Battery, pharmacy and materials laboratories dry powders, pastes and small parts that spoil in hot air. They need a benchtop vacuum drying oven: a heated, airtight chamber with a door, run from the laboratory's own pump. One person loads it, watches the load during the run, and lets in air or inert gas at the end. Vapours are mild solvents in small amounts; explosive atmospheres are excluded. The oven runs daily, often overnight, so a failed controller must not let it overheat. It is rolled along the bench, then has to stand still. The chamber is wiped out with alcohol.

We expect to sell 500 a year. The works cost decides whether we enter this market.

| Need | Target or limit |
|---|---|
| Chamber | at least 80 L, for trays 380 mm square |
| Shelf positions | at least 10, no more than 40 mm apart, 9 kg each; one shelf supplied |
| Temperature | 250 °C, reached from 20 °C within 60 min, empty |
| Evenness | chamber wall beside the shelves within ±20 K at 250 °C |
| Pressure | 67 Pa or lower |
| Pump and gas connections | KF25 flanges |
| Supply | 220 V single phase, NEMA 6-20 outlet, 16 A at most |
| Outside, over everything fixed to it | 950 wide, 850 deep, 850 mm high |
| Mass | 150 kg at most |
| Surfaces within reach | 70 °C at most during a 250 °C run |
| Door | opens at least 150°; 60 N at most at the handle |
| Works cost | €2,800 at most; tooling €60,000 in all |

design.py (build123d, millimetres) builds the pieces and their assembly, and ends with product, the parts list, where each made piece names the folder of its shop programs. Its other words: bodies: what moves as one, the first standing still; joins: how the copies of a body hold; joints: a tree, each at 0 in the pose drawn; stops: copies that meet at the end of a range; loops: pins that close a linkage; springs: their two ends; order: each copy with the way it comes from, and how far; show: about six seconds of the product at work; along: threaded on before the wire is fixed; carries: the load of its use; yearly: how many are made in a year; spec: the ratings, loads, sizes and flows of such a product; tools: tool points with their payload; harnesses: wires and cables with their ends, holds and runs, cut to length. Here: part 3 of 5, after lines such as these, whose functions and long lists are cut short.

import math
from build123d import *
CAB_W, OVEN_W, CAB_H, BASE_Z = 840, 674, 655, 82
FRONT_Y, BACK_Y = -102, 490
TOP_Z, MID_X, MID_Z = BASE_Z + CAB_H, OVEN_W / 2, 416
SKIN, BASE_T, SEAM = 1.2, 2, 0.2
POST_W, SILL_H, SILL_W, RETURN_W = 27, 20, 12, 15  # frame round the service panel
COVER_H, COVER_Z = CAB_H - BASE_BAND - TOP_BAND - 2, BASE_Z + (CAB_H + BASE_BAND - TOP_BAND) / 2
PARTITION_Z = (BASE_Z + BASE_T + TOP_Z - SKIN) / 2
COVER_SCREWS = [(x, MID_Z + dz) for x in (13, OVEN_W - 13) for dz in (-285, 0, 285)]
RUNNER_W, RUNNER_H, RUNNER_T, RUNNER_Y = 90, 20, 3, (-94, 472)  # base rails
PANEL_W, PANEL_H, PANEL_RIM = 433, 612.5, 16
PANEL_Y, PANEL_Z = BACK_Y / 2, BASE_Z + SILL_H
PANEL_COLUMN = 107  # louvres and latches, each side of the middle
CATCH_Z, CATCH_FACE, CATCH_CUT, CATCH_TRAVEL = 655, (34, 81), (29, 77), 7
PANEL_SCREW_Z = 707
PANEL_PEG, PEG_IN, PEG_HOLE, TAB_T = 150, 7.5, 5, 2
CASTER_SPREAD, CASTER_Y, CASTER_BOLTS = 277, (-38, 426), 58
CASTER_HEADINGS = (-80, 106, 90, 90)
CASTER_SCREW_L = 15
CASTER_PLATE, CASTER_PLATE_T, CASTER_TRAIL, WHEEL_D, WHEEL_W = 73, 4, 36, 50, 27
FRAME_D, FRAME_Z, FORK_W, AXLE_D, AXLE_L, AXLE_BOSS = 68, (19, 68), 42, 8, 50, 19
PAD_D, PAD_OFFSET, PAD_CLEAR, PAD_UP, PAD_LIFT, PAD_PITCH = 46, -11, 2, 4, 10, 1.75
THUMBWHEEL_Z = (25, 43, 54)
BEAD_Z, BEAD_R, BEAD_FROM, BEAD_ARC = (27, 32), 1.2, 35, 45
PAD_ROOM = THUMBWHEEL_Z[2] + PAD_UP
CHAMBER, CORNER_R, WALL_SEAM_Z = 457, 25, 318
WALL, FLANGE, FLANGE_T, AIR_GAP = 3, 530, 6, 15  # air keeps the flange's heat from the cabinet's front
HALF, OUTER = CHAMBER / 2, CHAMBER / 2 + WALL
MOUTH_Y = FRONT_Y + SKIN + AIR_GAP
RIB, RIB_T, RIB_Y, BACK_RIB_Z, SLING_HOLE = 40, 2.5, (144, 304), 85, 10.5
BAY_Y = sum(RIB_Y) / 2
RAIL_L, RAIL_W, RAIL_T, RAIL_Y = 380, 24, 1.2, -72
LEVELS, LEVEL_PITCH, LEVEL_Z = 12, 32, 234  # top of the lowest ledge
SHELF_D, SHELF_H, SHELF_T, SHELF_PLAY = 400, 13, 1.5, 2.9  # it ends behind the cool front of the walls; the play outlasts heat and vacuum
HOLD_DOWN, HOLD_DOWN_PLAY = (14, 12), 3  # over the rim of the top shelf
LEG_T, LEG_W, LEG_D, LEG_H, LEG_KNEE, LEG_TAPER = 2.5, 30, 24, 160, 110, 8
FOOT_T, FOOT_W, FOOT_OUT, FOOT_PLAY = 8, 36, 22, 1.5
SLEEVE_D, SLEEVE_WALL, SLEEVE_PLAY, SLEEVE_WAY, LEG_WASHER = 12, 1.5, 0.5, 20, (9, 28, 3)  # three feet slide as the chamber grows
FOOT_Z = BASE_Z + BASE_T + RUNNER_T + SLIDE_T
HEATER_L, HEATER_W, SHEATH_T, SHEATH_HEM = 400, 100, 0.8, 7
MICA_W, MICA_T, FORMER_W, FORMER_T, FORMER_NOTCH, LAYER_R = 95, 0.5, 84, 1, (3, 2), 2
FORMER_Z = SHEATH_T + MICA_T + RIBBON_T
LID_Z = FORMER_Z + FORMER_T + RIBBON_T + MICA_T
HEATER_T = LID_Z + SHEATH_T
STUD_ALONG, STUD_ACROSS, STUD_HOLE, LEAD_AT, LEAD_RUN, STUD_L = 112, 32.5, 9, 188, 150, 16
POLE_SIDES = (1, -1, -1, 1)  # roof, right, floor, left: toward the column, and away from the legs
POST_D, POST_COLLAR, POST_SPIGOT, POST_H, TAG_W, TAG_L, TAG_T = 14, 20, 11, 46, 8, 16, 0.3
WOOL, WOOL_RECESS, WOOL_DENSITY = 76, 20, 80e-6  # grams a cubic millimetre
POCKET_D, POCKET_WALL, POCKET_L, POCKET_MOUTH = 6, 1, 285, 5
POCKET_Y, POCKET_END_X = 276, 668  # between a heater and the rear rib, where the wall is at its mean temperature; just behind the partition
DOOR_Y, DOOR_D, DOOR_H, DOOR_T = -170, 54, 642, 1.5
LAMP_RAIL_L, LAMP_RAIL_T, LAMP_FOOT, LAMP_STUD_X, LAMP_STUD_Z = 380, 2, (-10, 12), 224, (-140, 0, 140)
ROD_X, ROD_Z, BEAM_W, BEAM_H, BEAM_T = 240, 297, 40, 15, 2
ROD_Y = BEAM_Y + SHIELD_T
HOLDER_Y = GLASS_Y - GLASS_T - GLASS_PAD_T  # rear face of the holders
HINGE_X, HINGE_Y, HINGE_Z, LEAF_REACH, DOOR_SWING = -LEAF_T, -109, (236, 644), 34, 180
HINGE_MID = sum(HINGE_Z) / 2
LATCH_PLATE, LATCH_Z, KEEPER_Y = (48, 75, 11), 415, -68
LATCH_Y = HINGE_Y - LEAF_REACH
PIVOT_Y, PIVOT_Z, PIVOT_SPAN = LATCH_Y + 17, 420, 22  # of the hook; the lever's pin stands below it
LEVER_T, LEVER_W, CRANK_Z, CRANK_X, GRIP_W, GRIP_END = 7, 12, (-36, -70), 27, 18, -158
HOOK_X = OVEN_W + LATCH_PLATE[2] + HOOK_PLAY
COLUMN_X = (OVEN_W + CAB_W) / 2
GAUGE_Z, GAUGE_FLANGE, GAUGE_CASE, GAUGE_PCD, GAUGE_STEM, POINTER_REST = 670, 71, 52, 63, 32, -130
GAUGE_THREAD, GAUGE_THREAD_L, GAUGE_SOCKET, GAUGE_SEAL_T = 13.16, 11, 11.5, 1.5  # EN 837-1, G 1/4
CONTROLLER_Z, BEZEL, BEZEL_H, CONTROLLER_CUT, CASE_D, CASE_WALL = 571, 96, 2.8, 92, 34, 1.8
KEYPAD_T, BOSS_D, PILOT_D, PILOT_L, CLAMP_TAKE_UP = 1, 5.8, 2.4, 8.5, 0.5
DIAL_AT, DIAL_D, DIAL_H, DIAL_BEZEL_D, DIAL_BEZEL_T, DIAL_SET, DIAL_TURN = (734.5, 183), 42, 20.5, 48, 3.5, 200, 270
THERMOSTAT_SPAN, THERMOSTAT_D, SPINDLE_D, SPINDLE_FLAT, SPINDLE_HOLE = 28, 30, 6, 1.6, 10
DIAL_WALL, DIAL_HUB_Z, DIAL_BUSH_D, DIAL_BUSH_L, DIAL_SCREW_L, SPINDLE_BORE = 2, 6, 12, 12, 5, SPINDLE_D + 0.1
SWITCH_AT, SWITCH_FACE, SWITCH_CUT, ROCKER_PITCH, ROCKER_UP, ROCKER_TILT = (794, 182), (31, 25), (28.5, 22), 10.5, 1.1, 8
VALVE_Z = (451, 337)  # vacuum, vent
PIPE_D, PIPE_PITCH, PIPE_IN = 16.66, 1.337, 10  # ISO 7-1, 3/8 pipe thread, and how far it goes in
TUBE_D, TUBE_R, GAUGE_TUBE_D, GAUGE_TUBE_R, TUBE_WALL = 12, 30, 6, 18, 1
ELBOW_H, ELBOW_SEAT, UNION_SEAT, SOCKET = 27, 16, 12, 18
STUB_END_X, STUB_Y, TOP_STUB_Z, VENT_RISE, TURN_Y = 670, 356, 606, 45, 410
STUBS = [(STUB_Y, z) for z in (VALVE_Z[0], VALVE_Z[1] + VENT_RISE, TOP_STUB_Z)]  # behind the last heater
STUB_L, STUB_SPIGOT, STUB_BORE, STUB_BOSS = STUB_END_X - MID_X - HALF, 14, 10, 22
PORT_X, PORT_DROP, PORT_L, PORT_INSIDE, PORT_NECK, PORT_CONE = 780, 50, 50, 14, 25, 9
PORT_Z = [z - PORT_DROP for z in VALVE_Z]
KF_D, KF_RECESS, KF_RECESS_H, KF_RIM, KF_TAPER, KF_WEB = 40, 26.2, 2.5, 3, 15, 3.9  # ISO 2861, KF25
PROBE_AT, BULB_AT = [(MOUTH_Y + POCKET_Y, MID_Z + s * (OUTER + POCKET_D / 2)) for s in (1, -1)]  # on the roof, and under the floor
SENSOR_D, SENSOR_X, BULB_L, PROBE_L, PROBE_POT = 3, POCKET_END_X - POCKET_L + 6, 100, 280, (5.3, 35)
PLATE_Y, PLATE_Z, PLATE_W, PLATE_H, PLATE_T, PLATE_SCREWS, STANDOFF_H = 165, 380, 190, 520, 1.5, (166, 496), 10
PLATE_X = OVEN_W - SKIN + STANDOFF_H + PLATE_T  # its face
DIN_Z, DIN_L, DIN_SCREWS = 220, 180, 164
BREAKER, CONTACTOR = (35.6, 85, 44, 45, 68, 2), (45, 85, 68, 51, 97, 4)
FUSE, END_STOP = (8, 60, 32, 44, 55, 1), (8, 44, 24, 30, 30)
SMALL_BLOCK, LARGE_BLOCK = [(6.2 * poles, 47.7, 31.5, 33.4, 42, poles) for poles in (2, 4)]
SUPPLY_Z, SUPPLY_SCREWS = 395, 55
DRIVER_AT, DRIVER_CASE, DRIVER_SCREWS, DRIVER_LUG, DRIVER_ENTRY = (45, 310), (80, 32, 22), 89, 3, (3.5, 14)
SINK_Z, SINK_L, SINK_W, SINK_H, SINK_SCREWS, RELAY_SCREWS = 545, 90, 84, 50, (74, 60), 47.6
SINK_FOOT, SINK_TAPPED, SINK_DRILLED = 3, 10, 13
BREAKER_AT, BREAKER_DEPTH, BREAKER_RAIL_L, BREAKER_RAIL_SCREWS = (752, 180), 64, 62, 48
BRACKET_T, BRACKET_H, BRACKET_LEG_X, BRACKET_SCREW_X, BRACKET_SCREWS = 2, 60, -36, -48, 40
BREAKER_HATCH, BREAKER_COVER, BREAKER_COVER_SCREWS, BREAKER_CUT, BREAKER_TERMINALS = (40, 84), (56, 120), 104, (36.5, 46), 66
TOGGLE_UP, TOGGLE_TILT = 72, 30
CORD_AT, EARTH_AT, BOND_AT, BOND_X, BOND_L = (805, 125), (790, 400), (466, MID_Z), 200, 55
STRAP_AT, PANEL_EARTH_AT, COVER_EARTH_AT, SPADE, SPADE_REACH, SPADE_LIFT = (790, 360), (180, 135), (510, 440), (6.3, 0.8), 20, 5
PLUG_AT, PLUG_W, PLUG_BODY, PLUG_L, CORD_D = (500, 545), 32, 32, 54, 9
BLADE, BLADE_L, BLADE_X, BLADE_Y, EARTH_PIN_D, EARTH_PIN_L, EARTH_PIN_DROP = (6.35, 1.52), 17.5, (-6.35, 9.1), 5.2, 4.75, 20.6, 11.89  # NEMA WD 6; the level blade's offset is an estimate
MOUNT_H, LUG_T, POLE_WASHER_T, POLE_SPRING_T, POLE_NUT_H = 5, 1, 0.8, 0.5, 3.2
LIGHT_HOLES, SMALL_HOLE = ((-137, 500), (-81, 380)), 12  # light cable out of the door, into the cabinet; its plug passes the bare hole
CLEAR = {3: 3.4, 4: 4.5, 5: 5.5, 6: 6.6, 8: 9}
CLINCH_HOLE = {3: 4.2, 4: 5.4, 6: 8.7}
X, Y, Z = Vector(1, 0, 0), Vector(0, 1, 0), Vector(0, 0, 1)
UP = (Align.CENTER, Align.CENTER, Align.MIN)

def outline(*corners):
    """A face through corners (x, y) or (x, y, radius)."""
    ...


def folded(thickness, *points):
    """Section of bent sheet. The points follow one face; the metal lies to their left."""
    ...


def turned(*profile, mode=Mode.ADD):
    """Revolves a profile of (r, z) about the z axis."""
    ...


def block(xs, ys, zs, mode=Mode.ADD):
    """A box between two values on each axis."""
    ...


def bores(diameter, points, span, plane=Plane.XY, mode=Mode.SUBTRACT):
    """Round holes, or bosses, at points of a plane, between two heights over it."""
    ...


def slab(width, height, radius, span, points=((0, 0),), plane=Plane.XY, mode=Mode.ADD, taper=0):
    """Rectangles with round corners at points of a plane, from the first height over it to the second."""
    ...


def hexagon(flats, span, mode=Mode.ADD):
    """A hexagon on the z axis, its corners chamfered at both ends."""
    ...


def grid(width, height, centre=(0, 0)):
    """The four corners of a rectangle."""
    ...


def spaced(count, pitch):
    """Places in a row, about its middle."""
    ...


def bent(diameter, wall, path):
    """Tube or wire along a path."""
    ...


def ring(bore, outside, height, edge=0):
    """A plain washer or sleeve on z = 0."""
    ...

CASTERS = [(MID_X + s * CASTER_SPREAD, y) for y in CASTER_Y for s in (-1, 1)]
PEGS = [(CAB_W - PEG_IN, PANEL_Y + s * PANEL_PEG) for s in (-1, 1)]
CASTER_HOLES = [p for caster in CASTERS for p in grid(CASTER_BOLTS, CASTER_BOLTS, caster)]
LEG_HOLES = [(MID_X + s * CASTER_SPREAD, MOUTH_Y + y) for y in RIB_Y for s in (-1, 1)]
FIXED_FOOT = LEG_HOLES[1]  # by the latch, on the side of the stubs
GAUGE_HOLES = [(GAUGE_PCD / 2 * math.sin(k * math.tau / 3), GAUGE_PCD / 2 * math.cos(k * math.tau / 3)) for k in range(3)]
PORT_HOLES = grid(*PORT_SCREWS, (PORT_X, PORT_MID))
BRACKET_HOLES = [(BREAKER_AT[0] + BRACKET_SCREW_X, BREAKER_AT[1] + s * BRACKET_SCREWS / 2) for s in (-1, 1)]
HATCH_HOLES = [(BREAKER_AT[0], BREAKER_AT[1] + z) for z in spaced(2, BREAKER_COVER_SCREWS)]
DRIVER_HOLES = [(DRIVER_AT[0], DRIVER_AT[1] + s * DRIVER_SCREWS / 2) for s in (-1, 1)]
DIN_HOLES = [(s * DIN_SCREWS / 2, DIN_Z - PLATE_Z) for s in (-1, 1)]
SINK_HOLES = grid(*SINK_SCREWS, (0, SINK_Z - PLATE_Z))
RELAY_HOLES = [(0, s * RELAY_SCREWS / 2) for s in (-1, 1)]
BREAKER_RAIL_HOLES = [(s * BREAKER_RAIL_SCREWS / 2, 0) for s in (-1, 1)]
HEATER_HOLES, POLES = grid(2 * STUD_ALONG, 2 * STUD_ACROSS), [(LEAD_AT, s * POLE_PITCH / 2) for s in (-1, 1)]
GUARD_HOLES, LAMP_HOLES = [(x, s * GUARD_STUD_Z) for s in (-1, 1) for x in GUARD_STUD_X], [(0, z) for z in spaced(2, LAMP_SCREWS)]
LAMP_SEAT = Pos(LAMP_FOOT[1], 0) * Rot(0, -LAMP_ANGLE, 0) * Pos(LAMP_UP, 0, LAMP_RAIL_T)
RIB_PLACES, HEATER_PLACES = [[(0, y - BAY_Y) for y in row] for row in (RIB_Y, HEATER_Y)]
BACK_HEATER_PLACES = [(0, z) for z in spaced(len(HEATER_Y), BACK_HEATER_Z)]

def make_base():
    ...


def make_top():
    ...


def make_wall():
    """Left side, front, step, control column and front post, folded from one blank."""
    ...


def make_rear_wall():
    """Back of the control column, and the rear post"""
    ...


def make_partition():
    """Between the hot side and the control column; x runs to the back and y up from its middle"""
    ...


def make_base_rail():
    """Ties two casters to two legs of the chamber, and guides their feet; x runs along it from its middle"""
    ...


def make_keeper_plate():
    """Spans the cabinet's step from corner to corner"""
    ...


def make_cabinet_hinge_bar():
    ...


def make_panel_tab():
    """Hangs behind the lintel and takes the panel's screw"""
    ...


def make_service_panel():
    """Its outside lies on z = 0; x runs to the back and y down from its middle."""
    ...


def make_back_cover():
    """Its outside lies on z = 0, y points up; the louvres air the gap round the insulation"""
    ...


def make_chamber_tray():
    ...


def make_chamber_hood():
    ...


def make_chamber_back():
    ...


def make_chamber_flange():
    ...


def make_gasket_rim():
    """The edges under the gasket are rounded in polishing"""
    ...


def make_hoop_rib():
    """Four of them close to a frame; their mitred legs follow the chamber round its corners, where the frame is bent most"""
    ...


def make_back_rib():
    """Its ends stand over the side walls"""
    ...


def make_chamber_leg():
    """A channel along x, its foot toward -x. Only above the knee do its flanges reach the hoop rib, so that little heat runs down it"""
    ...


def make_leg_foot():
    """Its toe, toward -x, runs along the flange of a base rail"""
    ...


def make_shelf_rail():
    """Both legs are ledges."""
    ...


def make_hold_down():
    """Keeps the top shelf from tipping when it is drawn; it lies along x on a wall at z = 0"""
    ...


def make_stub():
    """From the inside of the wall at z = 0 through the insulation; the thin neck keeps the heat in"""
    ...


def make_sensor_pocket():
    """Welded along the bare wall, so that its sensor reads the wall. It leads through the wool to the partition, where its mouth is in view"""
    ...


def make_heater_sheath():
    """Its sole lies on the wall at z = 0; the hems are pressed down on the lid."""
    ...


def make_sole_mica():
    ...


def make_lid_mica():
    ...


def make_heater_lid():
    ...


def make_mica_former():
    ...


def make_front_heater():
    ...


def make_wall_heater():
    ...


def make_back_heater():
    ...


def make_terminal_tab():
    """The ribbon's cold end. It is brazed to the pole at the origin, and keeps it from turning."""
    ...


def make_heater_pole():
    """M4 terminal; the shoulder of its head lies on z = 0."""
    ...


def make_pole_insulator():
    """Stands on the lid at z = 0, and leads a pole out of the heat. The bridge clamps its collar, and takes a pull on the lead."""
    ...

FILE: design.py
# Carriers of the electrics


def make_mounting_plate():
    """Its face lies on z = 0; x runs to the back and y up from its middle."""
    through = (-PLATE_T, 0)
    with BuildPart() as part:
        slab(PLATE_W, PLATE_H, 5, through)
        bores(CLEAR[4], grid(*PLATE_SCREWS), through)
        bores(CLINCH_HOLE[4], DIN_HOLES + SINK_HOLES, through)
        bores(CLEAR[3], [(s * SUPPLY_SCREWS / 2, SUPPLY_Z - PLATE_Z) for s in (-1, 1)], through)
    return part.part


def sink_profile():
    """A length of finned profile, lying along y, with its foot on z = 0."""
    with BuildPart() as part:
        slab(SINK_W, SINK_L, 0, (0, SINK_FOOT))
        slab(8, SINK_L, 0, (0, SINK_H))
        slab(54, SINK_L, 0, (SINK_H - 5, SINK_H))
        with BuildSketch(Plane.XZ) as fins:
            with Locations(*[(0, height) for height in (11, 20, 29, 38)]):
                add(outline((-31, -0.8), (0, -1.5), (31, -0.8), (31, 0.8), (0, 1.5), (-31, 0.8)))
        extrude(fins.sketch, amount=SINK_L / 2, both=True)
        fillet(part.edges().filter_by(Axis.Y), 0.6)
    return part.part


def make_heat_sink():
    with BuildPart() as part:
        add(sink_profile())
        bores(CLEAR[4], grid(*SINK_SCREWS), (0, SINK_FOOT))
        bores(4, RELAY_HOLES, (SINK_H - SINK_TAPPED, SINK_H))
        bores(3.3, RELAY_HOLES, (SINK_H - SINK_DRILLED, SINK_H))
    return part.part


def make_breaker_bracket():
    """Its foot lies on the inside of the rear wall at z = 0, the breaker's middle on the z axis."""
    with BuildPart() as part:
        section = folded(BRACKET_T, (BREAKER_RAIL_L / 2 + 2, -BREAKER_DEPTH), (BRACKET_LEG_X + BRACKET_T, -BREAKER_DEPTH), (BRACKET_LEG_X + BRACKET_T, 0), (BRACKET_SCREW_X - 8, 0))
        extrude(Plane.XZ * section, amount=BRACKET_H / 2, both=True)
        bores(CLINCH_HOLE[4], [(BRACKET_SCREW_X, s * BRACKET_SCREWS / 2) for s in (-1, 1)], (-BRACKET_T, 0))
        bores(CLINCH_HOLE[4], BREAKER_RAIL_HOLES, (-BREAKER_DEPTH - BRACKET_T, -BREAKER_DEPTH))
    return part.part


def make_breaker_cover():
    """Goes on once the breaker is wired."""
    with BuildPart() as part:
        slab(*BREAKER_COVER, 4, (0, SKIN))
        slab(*BREAKER_CUT, 0, (0, SKIN), mode=Mode.SUBTRACT)
        bores(CLEAR[4], [(0, y) for y in spaced(2, BREAKER_COVER_SCREWS)], (0, SKIN))
    return part.part


# Bought units


def make_caster_plate():
    """The parts of a levelling caster stand on the floor about its swivel axis; the wheel trails toward +x."""
    with BuildPart() as part:
        slab(CASTER_PLATE, CASTER_PLATE, 7, (BASE_Z - CASTER_PLATE_T, BASE_Z))
        bores(7, grid(CASTER_BOLTS, CASTER_BOLTS), (0, BASE_Z))
        turned((0, 62), (9, 62), (9, 64), (6, 64), (6, 68), (24, 68), (26, 70), (26, BASE_Z - 1), (0, BASE_Z - 1))  # ball race and king pin
    return part.part


def make_caster_frame():
    (low, high), r, (x, z), way = FRAME_Z, FRAME_D / 2, (CASTER_TRAIL, WHEEL_D / 2), WHEEL_W / 2 + 0.5
    with BuildPart() as bell:
        turned((0, low), (r, low, 3), (r, 39), (r - 3, 60, 6), (r - 9, high), (0, high))
        extrude(Plane.XZ * outline((4 - r, 26), (-r, 28), (-r - 2, 39, 8), (1 - r, 60, 4), (8 - r, 64)), amount=10, both=True)  # rib
        for start in (180 - BEAD_FROM - BEAD_ARC, 180 + BEAD_FROM):  # beads under the thumb's windows
            with BuildSketch(Plane.XZ.rotated((0, 0, start))) as beads:
                with Locations(*[(r - BEAD_R / 2, height) for height in BEAD_Z]):
                    Circle(BEAD_R)
            revolve(beads.sketch, Axis.Z, BEAD_ARC)
    with BuildPart() as part:
        extrude(Plane.XZ * outline((0, low), (x, low), (x + 9, z), (x + 7, 52, 20), (x - 10, high, 12), (0, high)), amount=FORK_W / 2, both=True)
        fillet(part.edges().filter_by(Axis.Y, reverse=True), 3)
        with BuildPart() as boss:
            bores(AXLE_BOSS, [(x, z)], (-AXLE_L / 2, AXLE_L / 2), Plane.XZ, Mode.ADD)
            fillet(boss.edges().filter_by(GeomType.CIRCLE), 1.5)
        with Locations((PAD_OFFSET, 0)):
            add(bell.part)
        bores(PAD_D + 9, [(PAD_OFFSET, 0)], (0, PAD_ROOM))
        bores(12, [(PAD_OFFSET, 0)], (30, PAD_ROOM), mode=Mode.ADD)  # the pad's screw
        for s in (-1, 1):
            block((-FRAME_D, 6), (s * 10, s * FRAME_D), (39, 57), Mode.SUBTRACT)  # windows for the thumb
        bores(WHEEL_D + 3, [(x, z)], (-way, way), Plane.XZ)
        bores(AXLE_D, [(x, z)], (-AXLE_L / 2 - 1, AXLE_L / 2 + 1), Plane.XZ, Mode.ADD)
        turned((0, 61.9), (9.1, 61.9), (9.1, 64.05), (6.05, 64.05), (6.05, high), (0, high), mode=Mode.SUBTRACT)
    return part.part


def make_caster_wheel():
    with BuildPart() as part:
        turned((0, -WHEEL_W / 2), (WHEEL_D / 2, -WHEEL_W / 2, 8), (WHEEL_D / 2, WHEEL_W / 2, 8), (0, WHEEL_W / 2))
        Hole(AXLE_D / 2 + 0.05)
    return part.part


def make_caster_thumbwheel():
    low, rim, top = THUMBWHEEL_Z
    with BuildPart() as part:
        turned((6, low), (12, low), (12, rim), (24, rim), (24, top), (6, top))
        with Locations((0, 0, rim)):
            with PolarLocations(26.5, 12):
                Cylinder(4.5, top - rim, align=UP, mode=Mode.SUBTRACT)
    return part.part


def make_caster_pad():
    r, seat, top = PAD_D / 2, THUMBWHEEL_Z[0], THUMBWHEEL_Z[1] - 3
    with BuildPart() as part:
        turned((0, PAD_CLEAR), (r - 8, PAD_CLEAR, 5), (r, 20, 6), (r, top, 4), (12, top), (12, seat), (0, seat))
    return part.part


def make_catch_housing():
    """Slide latch; the panel's face is z = 0, y points up."""
    width, height = CATCH_CUT[0] - 0.3, CATCH_CUT[1] - 0.3
    with BuildPart() as part:
        slab(*CATCH_FACE, 2, (0, 2), taper=15)
        extrude(Plane.YZ * outline((-height / 2, 0), (height / 2, 0), (height / 2, -8), (3 - height / 2, -8), (-height / 2, -SKIN)), amount=width / 2, both=True)
        barbs = outline((-width / 2 - 0.6, -SKIN), (width / 2 + 0.6, -SKIN), (width / 2, -6), (-width / 2, -6))
        extrude(Plane.XZ.offset(10) * barbs, amount=12)
        block((-11, 11), (-35, 34), (-6, 2), Mode.SUBTRACT)
        block((-8.2, 8.2), (0, height), (-5.7, -SKIN), Mode.SUBTRACT)  # way for the bolt
    return part.part


def make_catch_slider():
    low, tip = CATCH_TRAVEL - 35, TOP_Z - SILL_H - CATCH_Z + CATCH_TRAVEL - 1
    with BuildPart() as part:
        extrude(Plane.YZ * outline((low, -5.9), (34, -5.9), (34, 1.5), (low + 16, 1.5), (low + 2, 5.5), (low, 5.5)), amount=10.8, both=True)
        block((-8, 8), (0, tip), (-5.5, -2.5))  # bolt
        block((-8, 8), (tip - CATCH_TRAVEL, tip), (-5.5, -SKIN - 0.1))
    return part.part


def make_gauge_case():
    with BuildPart() as part:
        turned((0, -1), (23.5, -1), (23.5, 6.5), (27, 6.5, 2.5), (27, 1.5), (GAUGE_FLANGE / 2, 1.5, 1), (GAUGE_FLANGE / 2, 0), (GAUGE_CASE / 2, 0), (GAUGE_CASE / 2, 8 - GAUGE_STEM, 2), (0, 8 - GAUGE_STEM))
        bores(CLEAR[3], GAUGE_HOLES, (0, 2))
        slab(14, 14, 0, (-GAUGE_STEM, 8 - GAUGE_STEM))
        bores(GAUGE_THREAD, [(0, 0)], (-GAUGE_STEM - GAUGE_THREAD_L, -GAUGE_STEM), mode=Mode.ADD)
        for diameter, mode in ((5, Mode.ADD), (2.5, Mode.SUBTRACT)):  # the tip centres the seal
            bores(diameter, [(0, 0)], (-GAUGE_STEM - GAUGE_THREAD_L - 2, -GAUGE_STEM), mode=mode)
        bores(1.6, [(0, 0)], (-5, 0))
    return part.part


def make_gauge_dial():
    with BuildPart() as part:
        add(ring(1.6, 46.8, 0.6))
        with Locations((0, 0, 0.6)):
            for count, length, width in ((31, 2, 0.3), (7, 4, 0.6)):
                with PolarLocations(20.5 - length / 2, count, 90 + POINTER_REST, 270, endpoint=True):
                    Box(length, width, 0.6, mode=Mode.SUBTRACT)
        bores(3.5, [(-4.5, -15), (4.5, -15)], (0, 1), mode=Mode.ADD)
    return part.part


def make_gauge_pointer():
    with BuildPart() as part:
        extrude(outline((-2.5, -10), (2.5, -10), (1, -3), (0.3, 19), (-0.3, 19), (-1, -3)), amount=0.5)
        turned((0, -4.5), (0.75, -4.5), (0.75, 0), (2.5, 0), (2.5, 1), (0, 1))
    return part.part


def make_gauge_window():
    with BuildPart() as part:
        Cylinder(23.5, 2, align=UP)
    return part.part


def make_switch_housing():
    length, width = SWITCH_CUT
    with BuildPart() as part:
        slab(*SWITCH_FACE, 1, (0, 2.2))
        chamfer(part.edges().group_by(Axis.Z)[-1], 0.5)
        slab(length - 0.3, width - 0.3, 0, (0, -17))
        barbs = outline((-length / 2 - 0.5, -SKIN), (length / 2 + 0.5, -SKIN), (length / 2 - 0.2, -11), (0.2 - length / 2, -11))
        extrude(Plane.XZ * barbs, amount=5, both=True)
        slab(22, 8.6, 0, (-5.5, 3), [(0, s * ROCKER_PITCH / 2) for s in (-1, 1)], mode=Mode.SUBTRACT)
        bores(1.3, [(0, ROCKER_UP)], (0.6 - width / 2, width / 2 - 0.6), Plane.XZ)
        slab(0.8, 6.3, 0, (-17, -26), [(x, s * ROCKER_PITCH / 2) for x in (-10, 0, 10) for s in (-1, 1)])
    return part.part


def make_rocker():
    with BuildPart() as part:
        with BuildSketch(Plane.XZ) as side:
            Circle(10.7)
            Polygon((0, 1.8), (-11, 3.6), (-11, -2), (11, -2), (11, 3.6), align=None, mode=Mode.INTERSECT)
        extrude(side.sketch, amount=4.1, both=True)
        bores(1.2, [(0, 0)], (-5, 5), Plane.XZ, Mode.ADD)
    return part.part


def make_thermostat():
    """Its plate lies behind the column's face, at z = 0."""
    with BuildPart() as part:
        slab(46, 24, 2, (0, -1.5))
        slab(44, 36, 3, (-1.5, -27))
        bores(24, [(0, 0)], (-THERMOSTAT_D, -27), mode=Mode.ADD)
        slab(11, 5, 0, (-18, -24), [(-10, 18), (10, 18)])
        slab(6.3, 8, 0, (-20.6, -21.4), [(-10, 24), (10, 24)])  # push-on terminals
        bores(4, [(s * THERMOSTAT_SPAN / 2, 0) for s in (-1, 1)], (-6.5, 0))
        bores(SPINDLE_BORE, [(0, 0)], (-4.5, 0))
    return part.part


def make_thermostat_spindle():
    r = SPINDLE_D / 2
    with BuildPart() as part:
        turned((0, -4), (r, -4), (r, 22.5), (r - 0.5, 23), (0, 23))
        block((-r, r), (SPINDLE_FLAT, r), (11, 23), Mode.SUBTRACT)
    return part.part


def make_thermostat_bulb():
    """Capillary from the thermostat's back, behind the mounting plate, to the bulb in its pocket"""
    start, level = SKIN + THERMOSTAT_D, BULB_AT[1] - DIAL_AT[1]
    turn, back = PLATE_Y - PLATE_W / 2 - 6 - start, BULB_AT[0] - start
    behind, tip = OVEN_W + STANDOFF_H / 2 - DIAL_AT[0], SENSOR_X - DIAL_AT[0]
    with BuildPart() as part:
        with BuildLine() as path:
            FilletPolyline((0, 0, 0), (0, turn, 0), (behind, turn, level), (behind, back, level), (tip + BULB_L - 5, back, level), radius=6)
        bent(1.5, 0, path.wire())
        bores(5, [(0, 0)], (-4, 0), Plane.XZ, Mode.ADD)
        bores(SENSOR_D, [(back, level)], (tip, tip + BULB_L), Plane.YZ, Mode.ADD)
    return part.part


def make_probe():
    """From its tip at z = 0; a grommet grips the pot at its cold end."""
    r, pot, end = SENSOR_D / 2, PROBE_POT[0] / 2, PROBE_L + PROBE_POT[1]
    with BuildPart() as part:
        turned((0, 0), (r, 0, 1), (r, PROBE_L - 2), (pot, PROBE_L), (pot, end), (0, end))
    return part.part


def tube_end(tube, seat):
    """The nut end of a compression fitting along z; the tube bottoms at the seat."""
    with BuildPart() as end:
        Cylinder(tube / 2 + 3, seat + 3, align=UP)
        hexagon(22 if tube > 8 else 14, (seat + 2, seat + SOCKET))
        bores(tube, [(0, 0)], (seat, seat + SOCKET))
    return end.part


def make_union():
    with BuildPart() as part:
        add(tube_end(TUBE_D, UNION_SEAT))
        hexagon(22, (2, 9))
        bores(PIPE_D, [(0, 0)], (-PIPE_IN, 0), mode=Mode.ADD)
        Hole(TUBE_D / 2 - TUBE_WALL)
    return part.part


def make_gauge_union():
    with BuildPart() as part:
        add(tube_end(GAUGE_TUBE_D, SOCKET))
        hexagon(19, (0, 16))
        bores(GAUGE_THREAD, [(0, 0)], (0, GAUGE_SOCKET))
        bores(5.5, [(0, 0)], (0, GAUGE_SOCKET + 2))
        Hole(GAUGE_TUBE_D / 2 - TUBE_WALL)
    return part.part


def elbow(tube):
    bore = tube - 2 * TUBE_WALL
    with BuildPart() as part:
        bores(PIPE_D, [(0, 0)], (-PIPE_IN, ELBOW_H), mode=Mode.ADD)
        slab(19, 19, 2, (ELBOW_H - 10, ELBOW_H + 10))
        with Locations(Location((0, 0, ELBOW_H), (0, 90, 0))):
            add(tube_end(tube, ELBOW_SEAT))
        bores(bore + 0.5, [(0, 0)], (-PIPE_IN, ELBOW_H + bore / 2 + 1))
        bores(bore, [(0, ELBOW_H)], (0, ELBOW_SEAT), Plane.YZ)
    return part.part


def make_elbow():
    return elbow(TUBE_D)


def make_gauge_elbow():
    return elbow(GAUGE_TUBE_D)


def make_centring_ring():
    with BuildPart() as part:
        Cylinder(13, 8)
        Cylinder(14, KF_WEB)
        Hole(12)
    return part.part


def make_centring_seal():
    with BuildPart() as part:
        Torus(16.5, 2.5)
    return part.part


def make_clamp_half():
    flank = lambda r: KF_WEB / 2 + KF_RIM + 0.02 + (KF_D / 2 - r) * math.tan(math.radians(KF_TAPER))
    with BuildPart() as part:
        Cylinder(27.5, 16)
        block((19.5, 41.5), (0, 9), (-8, 8))  # lug
        block((-30, 45), (-30, 1), (-8, 8), Mode.SUBTRACT)
        block((33, 45), (0, 9), (-2.6, 2.6), Mode.SUBTRACT)
        block((-40, -25.3), (0, 7), (-8, 0), Mode.SUBTRACT)
        bores(12, [(-31.5, 0)], (0, 8), mode=Mode.ADD)  # hinge
        turned((0, -8), (16, -8), (16, -flank(16)), (21, -flank(21)), (21, flank(21)), (16, flank(16)), (16, 8), (0, 8), mode=Mode.SUBTRACT)
    return part.part


def make_clamp_bolt():
    with BuildPart() as part:
        for diameter, span in ((5, (-13, 25)), (10, (-13, -9)), (11, (9, 17))):  # swing bolt, eye and wing nut
            bores(diameter, [(35.5, 0)], span, Plane.XZ, Mode.ADD)
        block((34, 37), (-23, -13), (-13, 13))
    return part.part


def make_inlet_filter():
    back = KF_RIM + 7 * math.tan(math.radians(KF_TAPER))
    with BuildPart() as part:
        turned((KF_RECESS / 2, 0), (KF_D / 2, 0), (KF_D / 2, KF_RIM), (13, back), (13, 14), (16, 14), (16, 38, 2), (0, 38), (0, 35), (11, 35), (11, KF_RECESS_H), (KF_RECESS / 2, KF_RECESS_H))
        with Locations((0, 0, 26)):
            with PolarLocations(13, 8):
                Box(8, 4, 14, mode=Mode.SUBTRACT)
    return part.part


def din_rail(length, screws):
    """IEC 60715, 35 x 7.5, along x."""
    with BuildPart() as part:
        half = [(13.5, 0), (13.5, 6.5), (17.5, 6.5), (17.5, 7.5), (12.5, 7.5), (12.5, 1)]
        extrude(Plane.YZ * outline(*half, *[(-y, z) for y, z in half[::-1]]), amount=length / 2, both=True)
        bores(CLEAR[4], [(-screws / 2, 0), (screws / 2, 0)], (0, 1))
    return part.part


def make_din_rail():
    return din_rail(DIN_L, DIN_SCREWS)


def make_breaker_rail():
    return din_rail(BREAKER_RAIL_L, BREAKER_RAIL_SCREWS)


def din_unit(width, height, shoulder, nose, depth, poles=0):
    """A unit on a rail whose foot lies on z = 0, with wire entries at +y and -y."""
    slab(width, height, 0, (2, 7.5 + shoulder))
    slab(width, nose, 0, (2, 7.5 + depth))
    slab(width, 32, 0, (2, 7.5), mode=Mode.SUBTRACT)
    slab(width, 35.2, 0, (6.3, 7.5), mode=Mode.SUBTRACT)
    if poles:
        entries = [(x, s * height / 2) for x in spaced(poles, width / poles) for s in (-1, 1)]
        slab(0.65 * width / poles, 12, 0, (4.5 + shoulder / 2, 10.5 + shoulder / 2), entries, mode=Mode.SUBTRACT)


def make_breaker():
    with BuildPart() as part:
        din_unit(*BREAKER)
        bores(7, grid(BREAKER[0] / 2, BREAKER_TERMINALS), (BREAKER[2], BREAKER[4]))  # over the terminals' screws
        block((-15, 15), (-9, 9), (66, 76), Mode.SUBTRACT)
        bores(3.1, [(0, TOGGLE_UP)], (-17, 17), Plane.YZ)
    return part.part

def make_breaker_toggle():
    with BuildPart() as part:
        bores(11, [(0, 0)], (-14.8, 14.8), Plane.YZ, Mode.ADD)
        bores(3, [(0, 0)], (-16.8, 16.8), Plane.YZ, Mode.ADD)
        block((-14.8, 14.8), (-2, 2), (0, 14))
    return part.part


def make_contactor():
    with BuildPart() as part:
        din_unit(*CONTACTOR)
    return part.part


def distribution_block(unit):
    """All of its entries lie on one bar."""
    width, _, _, nose, depth, poles = unit
    with BuildPart() as part:
        din_unit(*unit)
        bores(4, [(x, s * nose / 3) for x in spaced(poles, width / poles) for s in (-1, 1)], (depth, depth + 7.5))  # over the screws
    return part.part


def make_small_terminal_block():
    return distribution_block(SMALL_BLOCK)


def make_large_terminal_block():
    return distribution_block(LARGE_BLOCK)


def make_fuse_terminal():
    with BuildPart() as part:
        din_unit(*FUSE)
    return part.part


def make_end_stop():
    with BuildPart() as part:
        din_unit(*END_STOP)
    return part.part


def make_relay():
    with BuildPart() as part:
        slab(60, 45, 2, (0, 23))
        slab(22, 10, 4, (3, 23), [(-30, 0), (30, 0)], mode=Mode.SUBTRACT)
        bores(CLEAR[4], [(s * RELAY_SCREWS / 2, 0) for s in (-1, 1)], (0, 3))
        slab(17, 11, 0, (15, 23), grid(53.6, 25.4), mode=Mode.SUBTRACT)
        bores(7, grid(48.6, 25.4), (15, 17.5), mode=Mode.ADD)  # terminal screws
    return part.part


def make_supply():
    terminals = [(32, 7.62 * k - 3.5) for k in range(-2, 3)]
    with BuildPart() as part:
        slab(78, 51, 0, (0, 1.5))
        block((-39, 25), (-25.5, 25.5), (0, 28))
        block((25, 37), (-23.3, 16.3), (0, 15))
        bores(5.4, terminals, (15, 17.5), mode=Mode.ADD)
        bores(5, [(8 * i - 27, 8 * j - 12) for i in range(6) for j in range(4)], (27, 28))
        bores(3, [(s * SUPPLY_SCREWS / 2, 0) for s in (-1, 1)], (0, 3))
    return part.part


def make_led_driver():
    """Mains goes in at -x, 12 V comes out at +x."""
    (length, width, height), (aside, up) = DRIVER_CASE, DRIVER_ENTRY
    with BuildPart() as part:
        slab(length, width, 2, (0, height))
        fillet(part.edges().group_by(Axis.Z)[-1], 1.2)
        slab(DRIVER_SCREWS + 9, 19, 3, (0, DRIVER_LUG))
        bores(4, [(s * DRIVER_SCREWS / 2, 0) for s in (-1, 1)], (0, DRIVER_LUG))
        bores(4, grid(length - 10, 2 * aside), (height - 3, height))  # over the terminals' screws
        for s in (-1, 1):
            bores(4, [(-aside, up), (aside, up)], (s * length / 2, s * (length / 2 - 8)), Plane.YZ)
    return part.part


def make_cord_gland():
    with BuildPart() as part:
        turned((0, -8), (10, -8), (10, 0), (12, 0), (12, 27, 5), (0, 27))
        hexagon(25, (0, 6.5))
        hexagon(25, (7.5, 17))
        Hole(CORD_D / 2)
    return part.part


def make_mains_plug():
    """Moulded on the cord, which leaves toward +z."""
    with BuildPart() as part:
        slab(PLUG_W, PLUG_W, 9, (0, 12))
        slab(PLUG_W, PLUG_W, 9, (12, PLUG_BODY), taper=15)
        bores(CORD_D + 3, [(0, 0)], (PLUG_BODY, PLUG_L), mode=Mode.ADD)
        for k in range(4):  # ribs of the bend relief
            bores(CORD_D + 8 - k, [(0, 0)], (PLUG_BODY + 5 * k + 2, PLUG_BODY + 5 * k + 5), mode=Mode.ADD)
    return part.part


def make_plug_blades():
    """NEMA 6-20P: two blades at right angles, and the earth pin."""
    with BuildPart() as part:
        for x, section in zip(BLADE_X, (BLADE[::-1], BLADE)):
            slab(*section, 0, (0, -BLADE_L), [(x, BLADE_Y)])
        bores(EARTH_PIN_D, [(0, BLADE_Y - EARTH_PIN_DROP)], (-EARTH_PIN_L, 0), mode=Mode.ADD)
        fillet(part.edges().sort_by(Axis.Z)[0], 1.9)
    return part.part


def make_cord_gland_nut():
    return nut(20, 26, 6)


def make_tie_mount():
    """The wires run along x."""
    with BuildPart() as part:
        slab(19, 19, 2, (0, 2))
        slab(9, 7, 1, (0, MOUNT_H))
        slab(4, 8, 0, (2, 3.6), mode=Mode.SUBTRACT)
    return part.part


def grommet(hole, bore, sheet):
    """The sheet lies between z = 0 and z = sheet."""
    lip = hole / 2 + 1.5
    with BuildPart() as part:
        turned((bore / 2, -2, 0.4), (lip, -2, 0.8), (lip, 0), (hole / 2, 0), (hole / 2, sheet), (lip, sheet), (lip, sheet + 2, 0.8), (bore / 2, sheet + 2, 0.4))
    return part.part


def make_grommet():
    return grommet(20, 12, SKIN)


def make_small_grommet():
    return grommet(SMALL_HOLE, 5, DOOR_T)


# Standard fasteners


def shank(d, length):
    turned((0, -length), (0.4 * d, -length), (d / 2, 0.1 * d - length), (d / 2, 0), (0, 0))


def pan_screw(d, length, head_d, head_h):
    with BuildPart() as part:
        shank(d, length)
        turned((0, 0), (head_d / 2, 0), (head_d / 2, head_h, 0.55 * head_h), (0, head_h))
        with Locations((0, 0, head_h)):
            with PolarLocations(0, 2, 0, 180):
                Box(0.55 * head_d, 0.2 * d, head_h, mode=Mode.SUBTRACT)
    return part.part


def cap_screw(d, length, head_d, key):
    with BuildPart() as part:
        shank(d, length)
        turned((0, 0), (head_d / 2, 0), (head_d / 2, 0.9 * d), (head_d / 2 - 0.5, d), (0, d))
        hexagon(key, (0.45 * d, d), Mode.SUBTRACT)
    return part.part


def countersunk_screw(d, length, key):
    with BuildPart() as part:
        shank(d, length)
        turned((0, 0), (1.12 * d, 0), (0, -1.12 * d))
        hexagon(key, (-0.44 * d, 0), Mode.SUBTRACT)
    return part.part


def set_screw(d, length, key):
    with BuildPart() as part:
        shank(d, length)
        hexagon(key, (-0.75 * d, 0), Mode.SUBTRACT)
    return part.part


def bolt(d, length, flats, head_h):
    with BuildPart() as part:
        shank(d, length)
        hexagon(flats, (0, head_h))
    return part.part


def nut(d, flats, height):
    with BuildPart() as part:
        hexagon(flats, (0, height))
        Hole(d / 2)
    return part.part


def lock_nut(d, flats, height, overall):
    with BuildPart() as part:
        hexagon(flats, (0, height))
        turned((0, height), (0.46 * flats, height), (0.4 * flats, overall), (0, overall))
        Hole(d / 2)
    return part.part


def flange_nut(d, flats, flange):
    """DIN 6923, without the teeth under its flange"""
    with BuildPart() as part:
        hexagon(flats, (0, d))
        turned((0, 0), (flange / 2, 0), (flange / 2, 1), (flats / 2 - 0.5, 2), (0, 2))
        Hole(d / 2)
    return part.part


def make_sling_nut():
    """DIN 929, M8; its pilot stands in the sheet below z = 0."""
    with BuildPart() as part:
        hexagon(14, (0, 6.5))
        bores(SLING_HOLE - 0.1, [(0, 0)], (-0.9, 0), mode=Mode.ADD)
        Hole(4)
    return part.part


def make_weld_screw():
    with BuildPart() as part:
        shank(6, CASTER_SCREW_L)
        Cylinder(7, 2.2, align=UP)
    return part.part


def make_lock_washer():
    """Pressed flat, as it lies under its bolt."""
    with BuildPart() as part:
        add(ring(8.1, 14.8, 2))
        block((0, 8), (-0.25, 0.25), (0, 2), Mode.SUBTRACT)
    return part.part


def make_earth_tab():
    """Its foot lies on z = 0, and its blade points toward +x."""
    with BuildPart() as part:
        extrude(Plane.XZ * folded(SPADE[1], (-5, 0), (8, 0), (8, SPADE_LIFT), (SPADE_REACH, SPADE_LIFT)), amount=SPADE[0] / 2, both=True)
    return part.part


def clinch_nut(d, outside, height):
    with BuildPart() as part:
        turned((d / 2, -0.9), (CLINCH_HOLE[d] / 2, -0.9), (CLINCH_HOLE[d] / 2, 0), (outside / 2, 0), (outside / 2, height), (d / 2, height))
    return part.part


def weld_stud(d, length, foot_d, foot_h):
    with BuildPart() as part:
        turned((0, 0), (foot_d / 2, 0), (foot_d / 2, foot_h), (d / 2, foot_h), (d / 2, length - 0.5), (d / 2 - 0.5, length), (0, length))
    return part.part


def pin(d, length, ends=(0, -1)):
    with BuildPart() as part:
        Cylinder(d / 2, length, align=UP)
        chamfer([part.edges().filter_by(GeomType.CIRCLE).sort_by(Axis.Z)[k] for k in ends], 0.1 * d)
    return part.part


def spring_pin(d, length):
    with BuildPart() as part:
        add(pin(d + 0.06, length))
        Hole(0.3 * d)
    return part.part


def make_e_clip():
    with BuildPart() as part:
        add(ring(6, 12, 0.7))
        extrude(outline((0, -2.5), (7, -4), (7, 4), (0, 2.5)), amount=0.7, mode=Mode.SUBTRACT)
    return part.part


# Places


def at(x, y, z, up=Z, along=None):
    """A place where the piece's z points toward up and its x along."""
    return Plane((x, y, z), x_dir=along if along is not None else Y if up.X else X, z_dir=up).location


def on(frame, points, height=0, turn=(0, 0, 0)):
    """Places at points of a frame."""
    return [frame * Pos(u, v, height) * Rot(*turn) for u, v in points]


def over(frames, height=0, turn=(0, 0, 0), points=((0, 0),)):
    """The same places on each of several frames."""
    return [place for frame in frames for place in on(frame, points, height, turn)]


def placed(piece, places):
    return [place * piece for place in places]


BOTH, FLIP = (-1, 1), (180, 0, 0)
MOUTH = at(MID_X, MOUTH_Y, MID_Z, -Y)
WALLS = [at(MID_X + OUTER * out.X, MOUTH_Y + BAY_Y, MID_Z + OUTER * out.Z, out, Y.cross(out)) for out in (Z, X, -Z, -X)]  # roof, right, floor, left
REAR = at(MID_X, MOUTH_Y + CHAMBER + WALL, MID_Z, Y)
WALL_HEATERS = [on(wall, HEATER_PLACES, turn=(0, 0, 90 - 90 * side)) for wall, side in zip(WALLS, POLE_SIDES)]
BACK_HEATERS = on(REAR, BACK_HEATER_PLACES)
HEATERS = [heater for row in (*WALL_HEATERS, BACK_HEATERS) for heater in row]
HEATER_STUDS, POLE_TOPS = over(HEATERS, points=HEATER_HOLES), over(HEATERS, HEATER_T + POST_H, points=POLES)
POLE_FEET = [foot * Rot(0, 0, 180 * k) for k, foot in enumerate(over(HEATERS, FORMER_Z + FORMER_T - TAG_T, points=POLES), 1)]
SHELF_RAILS = [at(MID_X + s * HALF, RAIL_Y + RAIL_L / 2, LEVEL_Z + (k + 0.5) * LEVEL_PITCH - RAIL_T / 2, X * -s) for s in BOTH for k in range(0, LEVELS, 2)]
SHELF_AT = (MID_X, MOUTH_Y + CHAMBER - SHELF_D / 2, LEVEL_Z + (LEVELS - 1) * LEVEL_PITCH)
HOLD_DOWNS = [at(MID_X + s * HALF, RAIL_Y + RAIL_L / 2, SHELF_AT[2] + SHELF_H + HOLD_DOWN_PLAY, X * -s, Y * -s) for s in BOTH]
FEET = [at(x, y, FOOT_Z, Z, X * (x - MID_X)) for x, y in LEG_HOLES]
LEG_SEATS = [at(*hole, BASE_Z - SLEEVE_PLAY * (hole != FIXED_FOOT), -Z) for hole in LEG_HOLES]
PROBE = at(SENSOR_X, *PROBE_AT, X)
SWIVELS = [Pos(x, y) * Rot(0, 0, heading) for (x, y), heading in zip(CASTERS, CASTER_HEADINGS)]
WHEELS, PADS = over(SWIVELS, WHEEL_D / 2, (90, 0, 0), [(CASTER_TRAIL, 0)]), over(SWIVELS, points=[(PAD_OFFSET, 0)])
CATCHES = [at(CAB_W, PANEL_Y + s * PANEL_COLUMN, CATCH_Z, X) for s in BOTH]

DOOR = at(MID_X, DOOR_Y, MID_Z, Y)
LAMP_RAILS = [DOOR * Rot(0, 0, turn) * Pos(LAMP_STUD_X, 0, DOOR_T) for turn in (180, 0)]
LAMPS = [rail * LAMP_SEAT for rail in LAMP_RAILS]
GUARD_STUDS, LAMP_STUDS = on(DOOR, GUARD_HOLES, DOOR_T), over(LAMP_RAILS, points=[(0, z) for z in LAMP_STUD_Z])
RODS = [at(MID_X + a * ROD_X, ROD_Y, MID_Z + b * ROD_Z, Y, X * -b) for b in BOTH for a in BOTH]
CLIPS, HOLDERS = over(RODS, HOLDER_Y - ROD_Y), [at(MID_X + s * ROD_X, HOLDER_Y, MID_Z, Y, X * s) for s in BOTH]
HINGES = [Pos(HINGE_X, HINGE_Y, z) for z in HINGE_Z]
CABINET_SEATS, DOOR_SEATS = [[at(0, y, z, -X) for z in HINGE_Z] for y in (HINGE_Y + LEAF_REACH, LATCH_Y)]
LATCH, KEEPER = at(OVEN_W, LATCH_Y, LATCH_Z, X), at(OVEN_W, KEEPER_Y, LATCH_Z, X)
PIVOT, LEVER = at(HOOK_X, PIVOT_Y, PIVOT_Z, X), at(HOOK_X + LEVER_T / 2, PIVOT_Y, PIVOT_Z - PIVOT_SPAN, -Y)

GAUGE, CONTROLLER, *VALVES = [at(COLUMN_X, 0, z, -Y) for z in (GAUGE_Z, CONTROLLER_Z, *VALVE_Z)]
CONTROLLER_CLAMP = CONTROLLER * Pos(0, 0, -CASE_D - CLAMP_TAKE_UP - SKIN)
DIAL, SWITCH = [at(x, 0, z, -Y) for x, z in (DIAL_AT, SWITCH_AT)]
DIAL_SEAT = DIAL * Pos(0, 0, DIAL_BEZEL_T + 0.5) * Rot(0, 0, -DIAL_SET)
DIAL_SCREW = DIAL_SEAT * at(0, SPINDLE_FLAT + DIAL_SCREW_L, DIAL_HUB_Z + DIAL_BUSH_L / 2, Y)
ROCKERS = on(SWITCH, [(0, -s * ROCKER_PITCH / 2) for s in BOTH], ROCKER_UP, (0, ROCKER_TILT, 0))  # power, light
STUB_ENDS = [at(STUB_END_X, y, z, X) for y, z in STUBS]
PORTS = [at(PORT_X, BACK_Y - PORT_INSIDE, z, Y) for z in PORT_Z]
VENT_JOINT = PORTS[1] * Pos(0, 0, PORT_L + KF_WEB / 2)
PLATE = at(PLATE_X, PLATE_Y, PLATE_Z, X)
DIN, SUPPLY, SINK = on(PLATE, [(0, z - PLATE_Z) for z in (DIN_Z, SUPPLY_Z, SINK_Z)])
DRIVER, *DRIVER_SEATS = [at(OVEN_W, y, z, X, -Z) for y, z in (DRIVER_AT, *DRIVER_HOLES)]
ROW_WIDTHS = [END_STOP[0], CONTACTOR[0], *[FUSE[0]] * 2, *[SMALL_BLOCK[0]] * 2, *[LARGE_BLOCK[0]] * 2, END_STOP[0]]
ROW = on(DIN, [(sum(ROW_WIDTHS[:k]) + (width - sum(ROW_WIDTHS)) / 2, 0) for k, width in enumerate(ROW_WIDTHS)])
BRACKET = at(BREAKER_AT[0], BACK_Y - SKIN, BREAKER_AT[1], Y)
BREAKER_RAIL = BRACKET * Pos(0, 0, -BREAKER_DEPTH)
TOGGLE = BREAKER_RAIL * Pos(0, 0, TOGGLE_UP) * Rot(TOGGLE_TILT, 0, 0)
CORD = at(CORD_AT[0], BACK_Y, CORD_AT[1], Y)
PLUG = at(*PLUG_AT, PLUG_W / 2, X)
EARTHS = [Pos(*EARTH_AT, BASE_Z + BASE_T), at(OVEN_W - SKIN, *BOND_AT, -X), Pos(*STRAP_AT, BASE_Z + BASE_T)]  # cord; chamber and back cover; supply and service panel
EARTH_TABS = [at(CAB_W - SKIN, *PANEL_EARTH_AT, -X), at(COVER_EARTH_AT[0], BACK_Y, COVER_EARTH_AT[1], -Y)]
BOND = REAR * Pos(BOND_X, BACK_RIB_Z, WOOL + 7)
COVER_SEATS, PORT_SEATS, BRACKET_SEATS, HATCH_SEATS = [[at(x, BACK_Y, z, Y) for x, z in holes] for holes in (COVER_SCREWS, PORT_HOLES, BRACKET_HOLES, HATCH_HOLES)]
PANEL_SEAT = at(CAB_W, PANEL_Y, PANEL_SCREW_Z, X)
CLINCH_SEATS = (over(COVER_SEATS + PORT_SEATS, -SKIN, FLIP) + over([PANEL_SEAT], -SKIN - TAB_T, FLIP) + on(PLATE, DIN_HOLES + SINK_HOLES, -PLATE_T, FLIP)
                + over(BRACKET_SEATS, -SKIN - BRACKET_T, FLIP) + on(BREAKER_RAIL, BREAKER_RAIL_HOLES, -BRACKET_T, FLIP) + over(HATCH_SEATS, -SKIN, FLIP))
# Tie mounts, with the piece that each sticks on
MOUNTS = {
    **{name: ("Door pan-1", at(x, DOOR_Y + DOOR_T, z, Y, along)) for name, x, z, along in (
        ("d1", 32, 632, Z), *[(f"d{k + 2}", 125 + 102 * k, 665, X) for k in range(5)], ("e1", 32, 535, Z))},
    **{name: ("Wall-1", at(x, FRONT_Y + SKIN, z, Y, along)) for name, x, z, along in (*[(f"f{k + 1}", 620 - 140 * k, 125, X) for k in range(5)], ("f6", 22, 205, Z), ("f7", 22, 330, Z))},
    **{name: ("Partition-1", at(OVEN_W, y, z, X, along)) for name, y, z, along in (
        ("m0", 392, 185, Z), ("m1", 350, 148, Y), ("u1", 455, 460, Z), ("u2", 455, 345, Z), ("u3", 400, 285, Y), ("u4", 310, 285, Y), ("l1", 410, 250, Y), ("l2", 320, 222, Y),
        ("o1", 45, 195, Z))},
    **{name: ("Mounting plate-1", at(PLATE_X, y, z, X, along)) for name, y, z, along in (
        ("m2", 230, 148, Y), ("m3", 190, 148, Y), ("m4", 110, 148, Y), ("m5", 80, 270, Z), ("m6", 110, 315, Y), ("m7", 180, 315, Y), ("m8", 245, 350, Z), ("m9", 245, 450, Z),
        ("m10", 82, 375, Z), ("s1", 185, 450, Y), ("s2", 120, 450, Y), ("s3", 85, 520, Z), ("s4", 108, 585, Z), ("p1", 105, 612, Y))},
}

if __name__ == "__main__":
    m4x6, m4x8, m4x10 = [pan_screw(4, length, 8, 3.1) for length in (6, 8, 10)]
    m3x8, m3_nut = pan_screw(3, 8, 5.6, 2.4), nut(3, 5.5, 2.4)
    m5_flange_nut, m6_flange_nut = flange_nut(5, 8, 11.8), flange_nut(6, 10, 14.2)
    assembly = Compound(children=[
        Pos(0, 0, BASE_Z) * make_base(),  # Base-1
        *placed(make_base_rail(), [at(MID_X + s * CASTER_SPREAD, sum(RUNNER_Y) / 2, BASE_Z + BASE_T, Z, Y) for s in BOTH]),  # Base rail
        Pos(0, 0, BASE_Z) * make_wall(),  # Wall-1
        Pos(0, 0, BASE_Z) * make_rear_wall(),  # Rear wall-1
        at(OVEN_W - SKIN, PANEL_Y, PARTITION_Z, X) * make_partition(),  # Partition-1
        Pos(0, 0, TOP_Z) * make_top(),  # Top-1
        at(SKIN, HINGE_Y + LEAF_REACH, HINGE_MID, X) * make_cabinet_hinge_bar(),  # Cabinet hinge bar-1
        KEEPER * Pos(0, 0, -SKIN) * Rot(*FLIP) * make_keeper_plate(),  # Keeper plate-1
        at(CAB_W - SKIN, PANEL_Y, PANEL_SCREW_Z, -X, -Y) * make_panel_tab(),  # Panel tab-1
        at(CAB_W, PANEL_Y, PANEL_Z + PANEL_H / 2, -X) * make_service_panel(),  # Service panel-1
        *placed(pin(4, 8, [-1]), [at(x, y, PANEL_Z + SKIN, -Z) for x, y in PEGS]),  # Panel peg
        *placed(make_catch_housing(), CATCHES),  # Catch housing
        *placed(make_catch_slider(), CATCHES),  # Catch slider
        PANEL_SEAT * m4x8,  # Panel screw-1
        at(MID_X, BACK_Y + SKIN, COVER_Z, -Y) * make_back_cover(),  # Back cover-1
        *placed(clinch_nut(4, 7.9, 2), CLINCH_SEATS),  # Clinch nut
        *placed(m4x8, over(COVER_SEATS, SKIN)),  # Cover screw
        *placed(make_caster_plate(), [Pos(x, y) for x, y in CASTERS]),  # Caster plate
        *placed(make_caster_frame(), SWIVELS),  # Caster frame
        *placed(make_caster_wheel(), WHEELS),  # Caster wheel
        *placed(make_caster_thumbwheel(), PADS),  # Caster thumbwheel
        *placed(make_caster_pad(), PADS),  # Caster pad
        *placed(make_weld_screw(), on(Pos(), CASTER_HOLES, BASE_Z + BASE_T + RUNNER_T)),  # Caster screw
        *placed(m6_flange_nut, on(Pos(), CASTER_HOLES, BASE_Z - CASTER_PLATE_T, FLIP)),  # Caster nut
        MOUTH * make_chamber_hood(),  # Chamber hood-1
        MOUTH * make_chamber_tray(),  # Chamber tray-1
        REAR * Pos(0, 0, -WALL) * make_chamber_back(),  # Chamber back-1
        MOUTH * make_chamber_flange(),  # Chamber flange-1
        MOUTH * make_gasket_rim(),  # Gasket rim-1
        *placed(make_hoop_rib(), over(WALLS, RIB, FLIP, RIB_PLACES)),  # Hoop rib
        *placed(make_sling_nut(), on(WALLS[0], RIB_PLACES, RIB - RIB_T, FLIP)),  # Sling nut
        *placed(make_back_rib(), on(REAR, [(0, s * BACK_RIB_Z) for s in BOTH], RIB, FLIP)),  # Back rib
        *placed(make_chamber_leg(), [foot * at(OUTER + RIB + LEG_D - CASTER_SPREAD, 0, FOOT_T + LEG_H / 2, -X, Z) for foot in FEET]),  # Chamber leg
        *placed(make_leg_foot(), FEET),  # Leg foot
        *placed(make_shelf_rail(), SHELF_RAILS),  # Shelf rail
        *placed(make_hold_down(), HOLD_DOWNS),  # Hold down
        *placed(make_stub(), over(STUB_ENDS, -STUB_L)),  # Stub
        *placed(weld_stud(6, STUD_L, 7.5, 1), HEATER_STUDS),  # Heater stud
        *placed(make_sensor_pocket(), [at(POCKET_END_X - POCKET_L, *place, X) for place in (PROBE_AT, BULB_AT)]),  # Sensor pocket
        *placed(make_heater_sheath(), HEATERS),  # Heater sheath
        *placed(make_sole_mica(), over(HEATERS, SHEATH_T)),  # Sole mica
        *placed(make_mica_former(), over(HEATERS, FORMER_Z)),  # Mica former
        *placed(make_front_heater(), over([row[0] for row in WALL_HEATERS], FORMER_Z)),  # Front heater
        *placed(make_wall_heater(), over([heater for row in WALL_HEATERS for heater in row[1:]], FORMER_Z)),  # Wall heater
        *placed(make_back_heater(), over(BACK_HEATERS, FORMER_Z)),  # Back heater
        *placed(make_heater_pole(), POLE_FEET),  # Heater pole
        *placed(make_terminal_tab(), POLE_FEET),  # Terminal tab
        *placed(make_lid_mica(), over(HEATERS, LID_Z - MICA_T)),  # Lid mica
        *placed(make_heater_lid(), over(HEATERS, LID_Z)),  # Heater lid
        *placed(make_pole_insulator(), over(POLE_TOPS, -POST_H)),  # Pole insulator
        *placed(ring(4.3, 9, POLE_WASHER_T), POLE_TOPS),  # Pole washer
        *placed(ring(4.3, 9, POLE_SPRING_T), over(POLE_TOPS, POLE_WASHER_T)),  # Pole wave washer
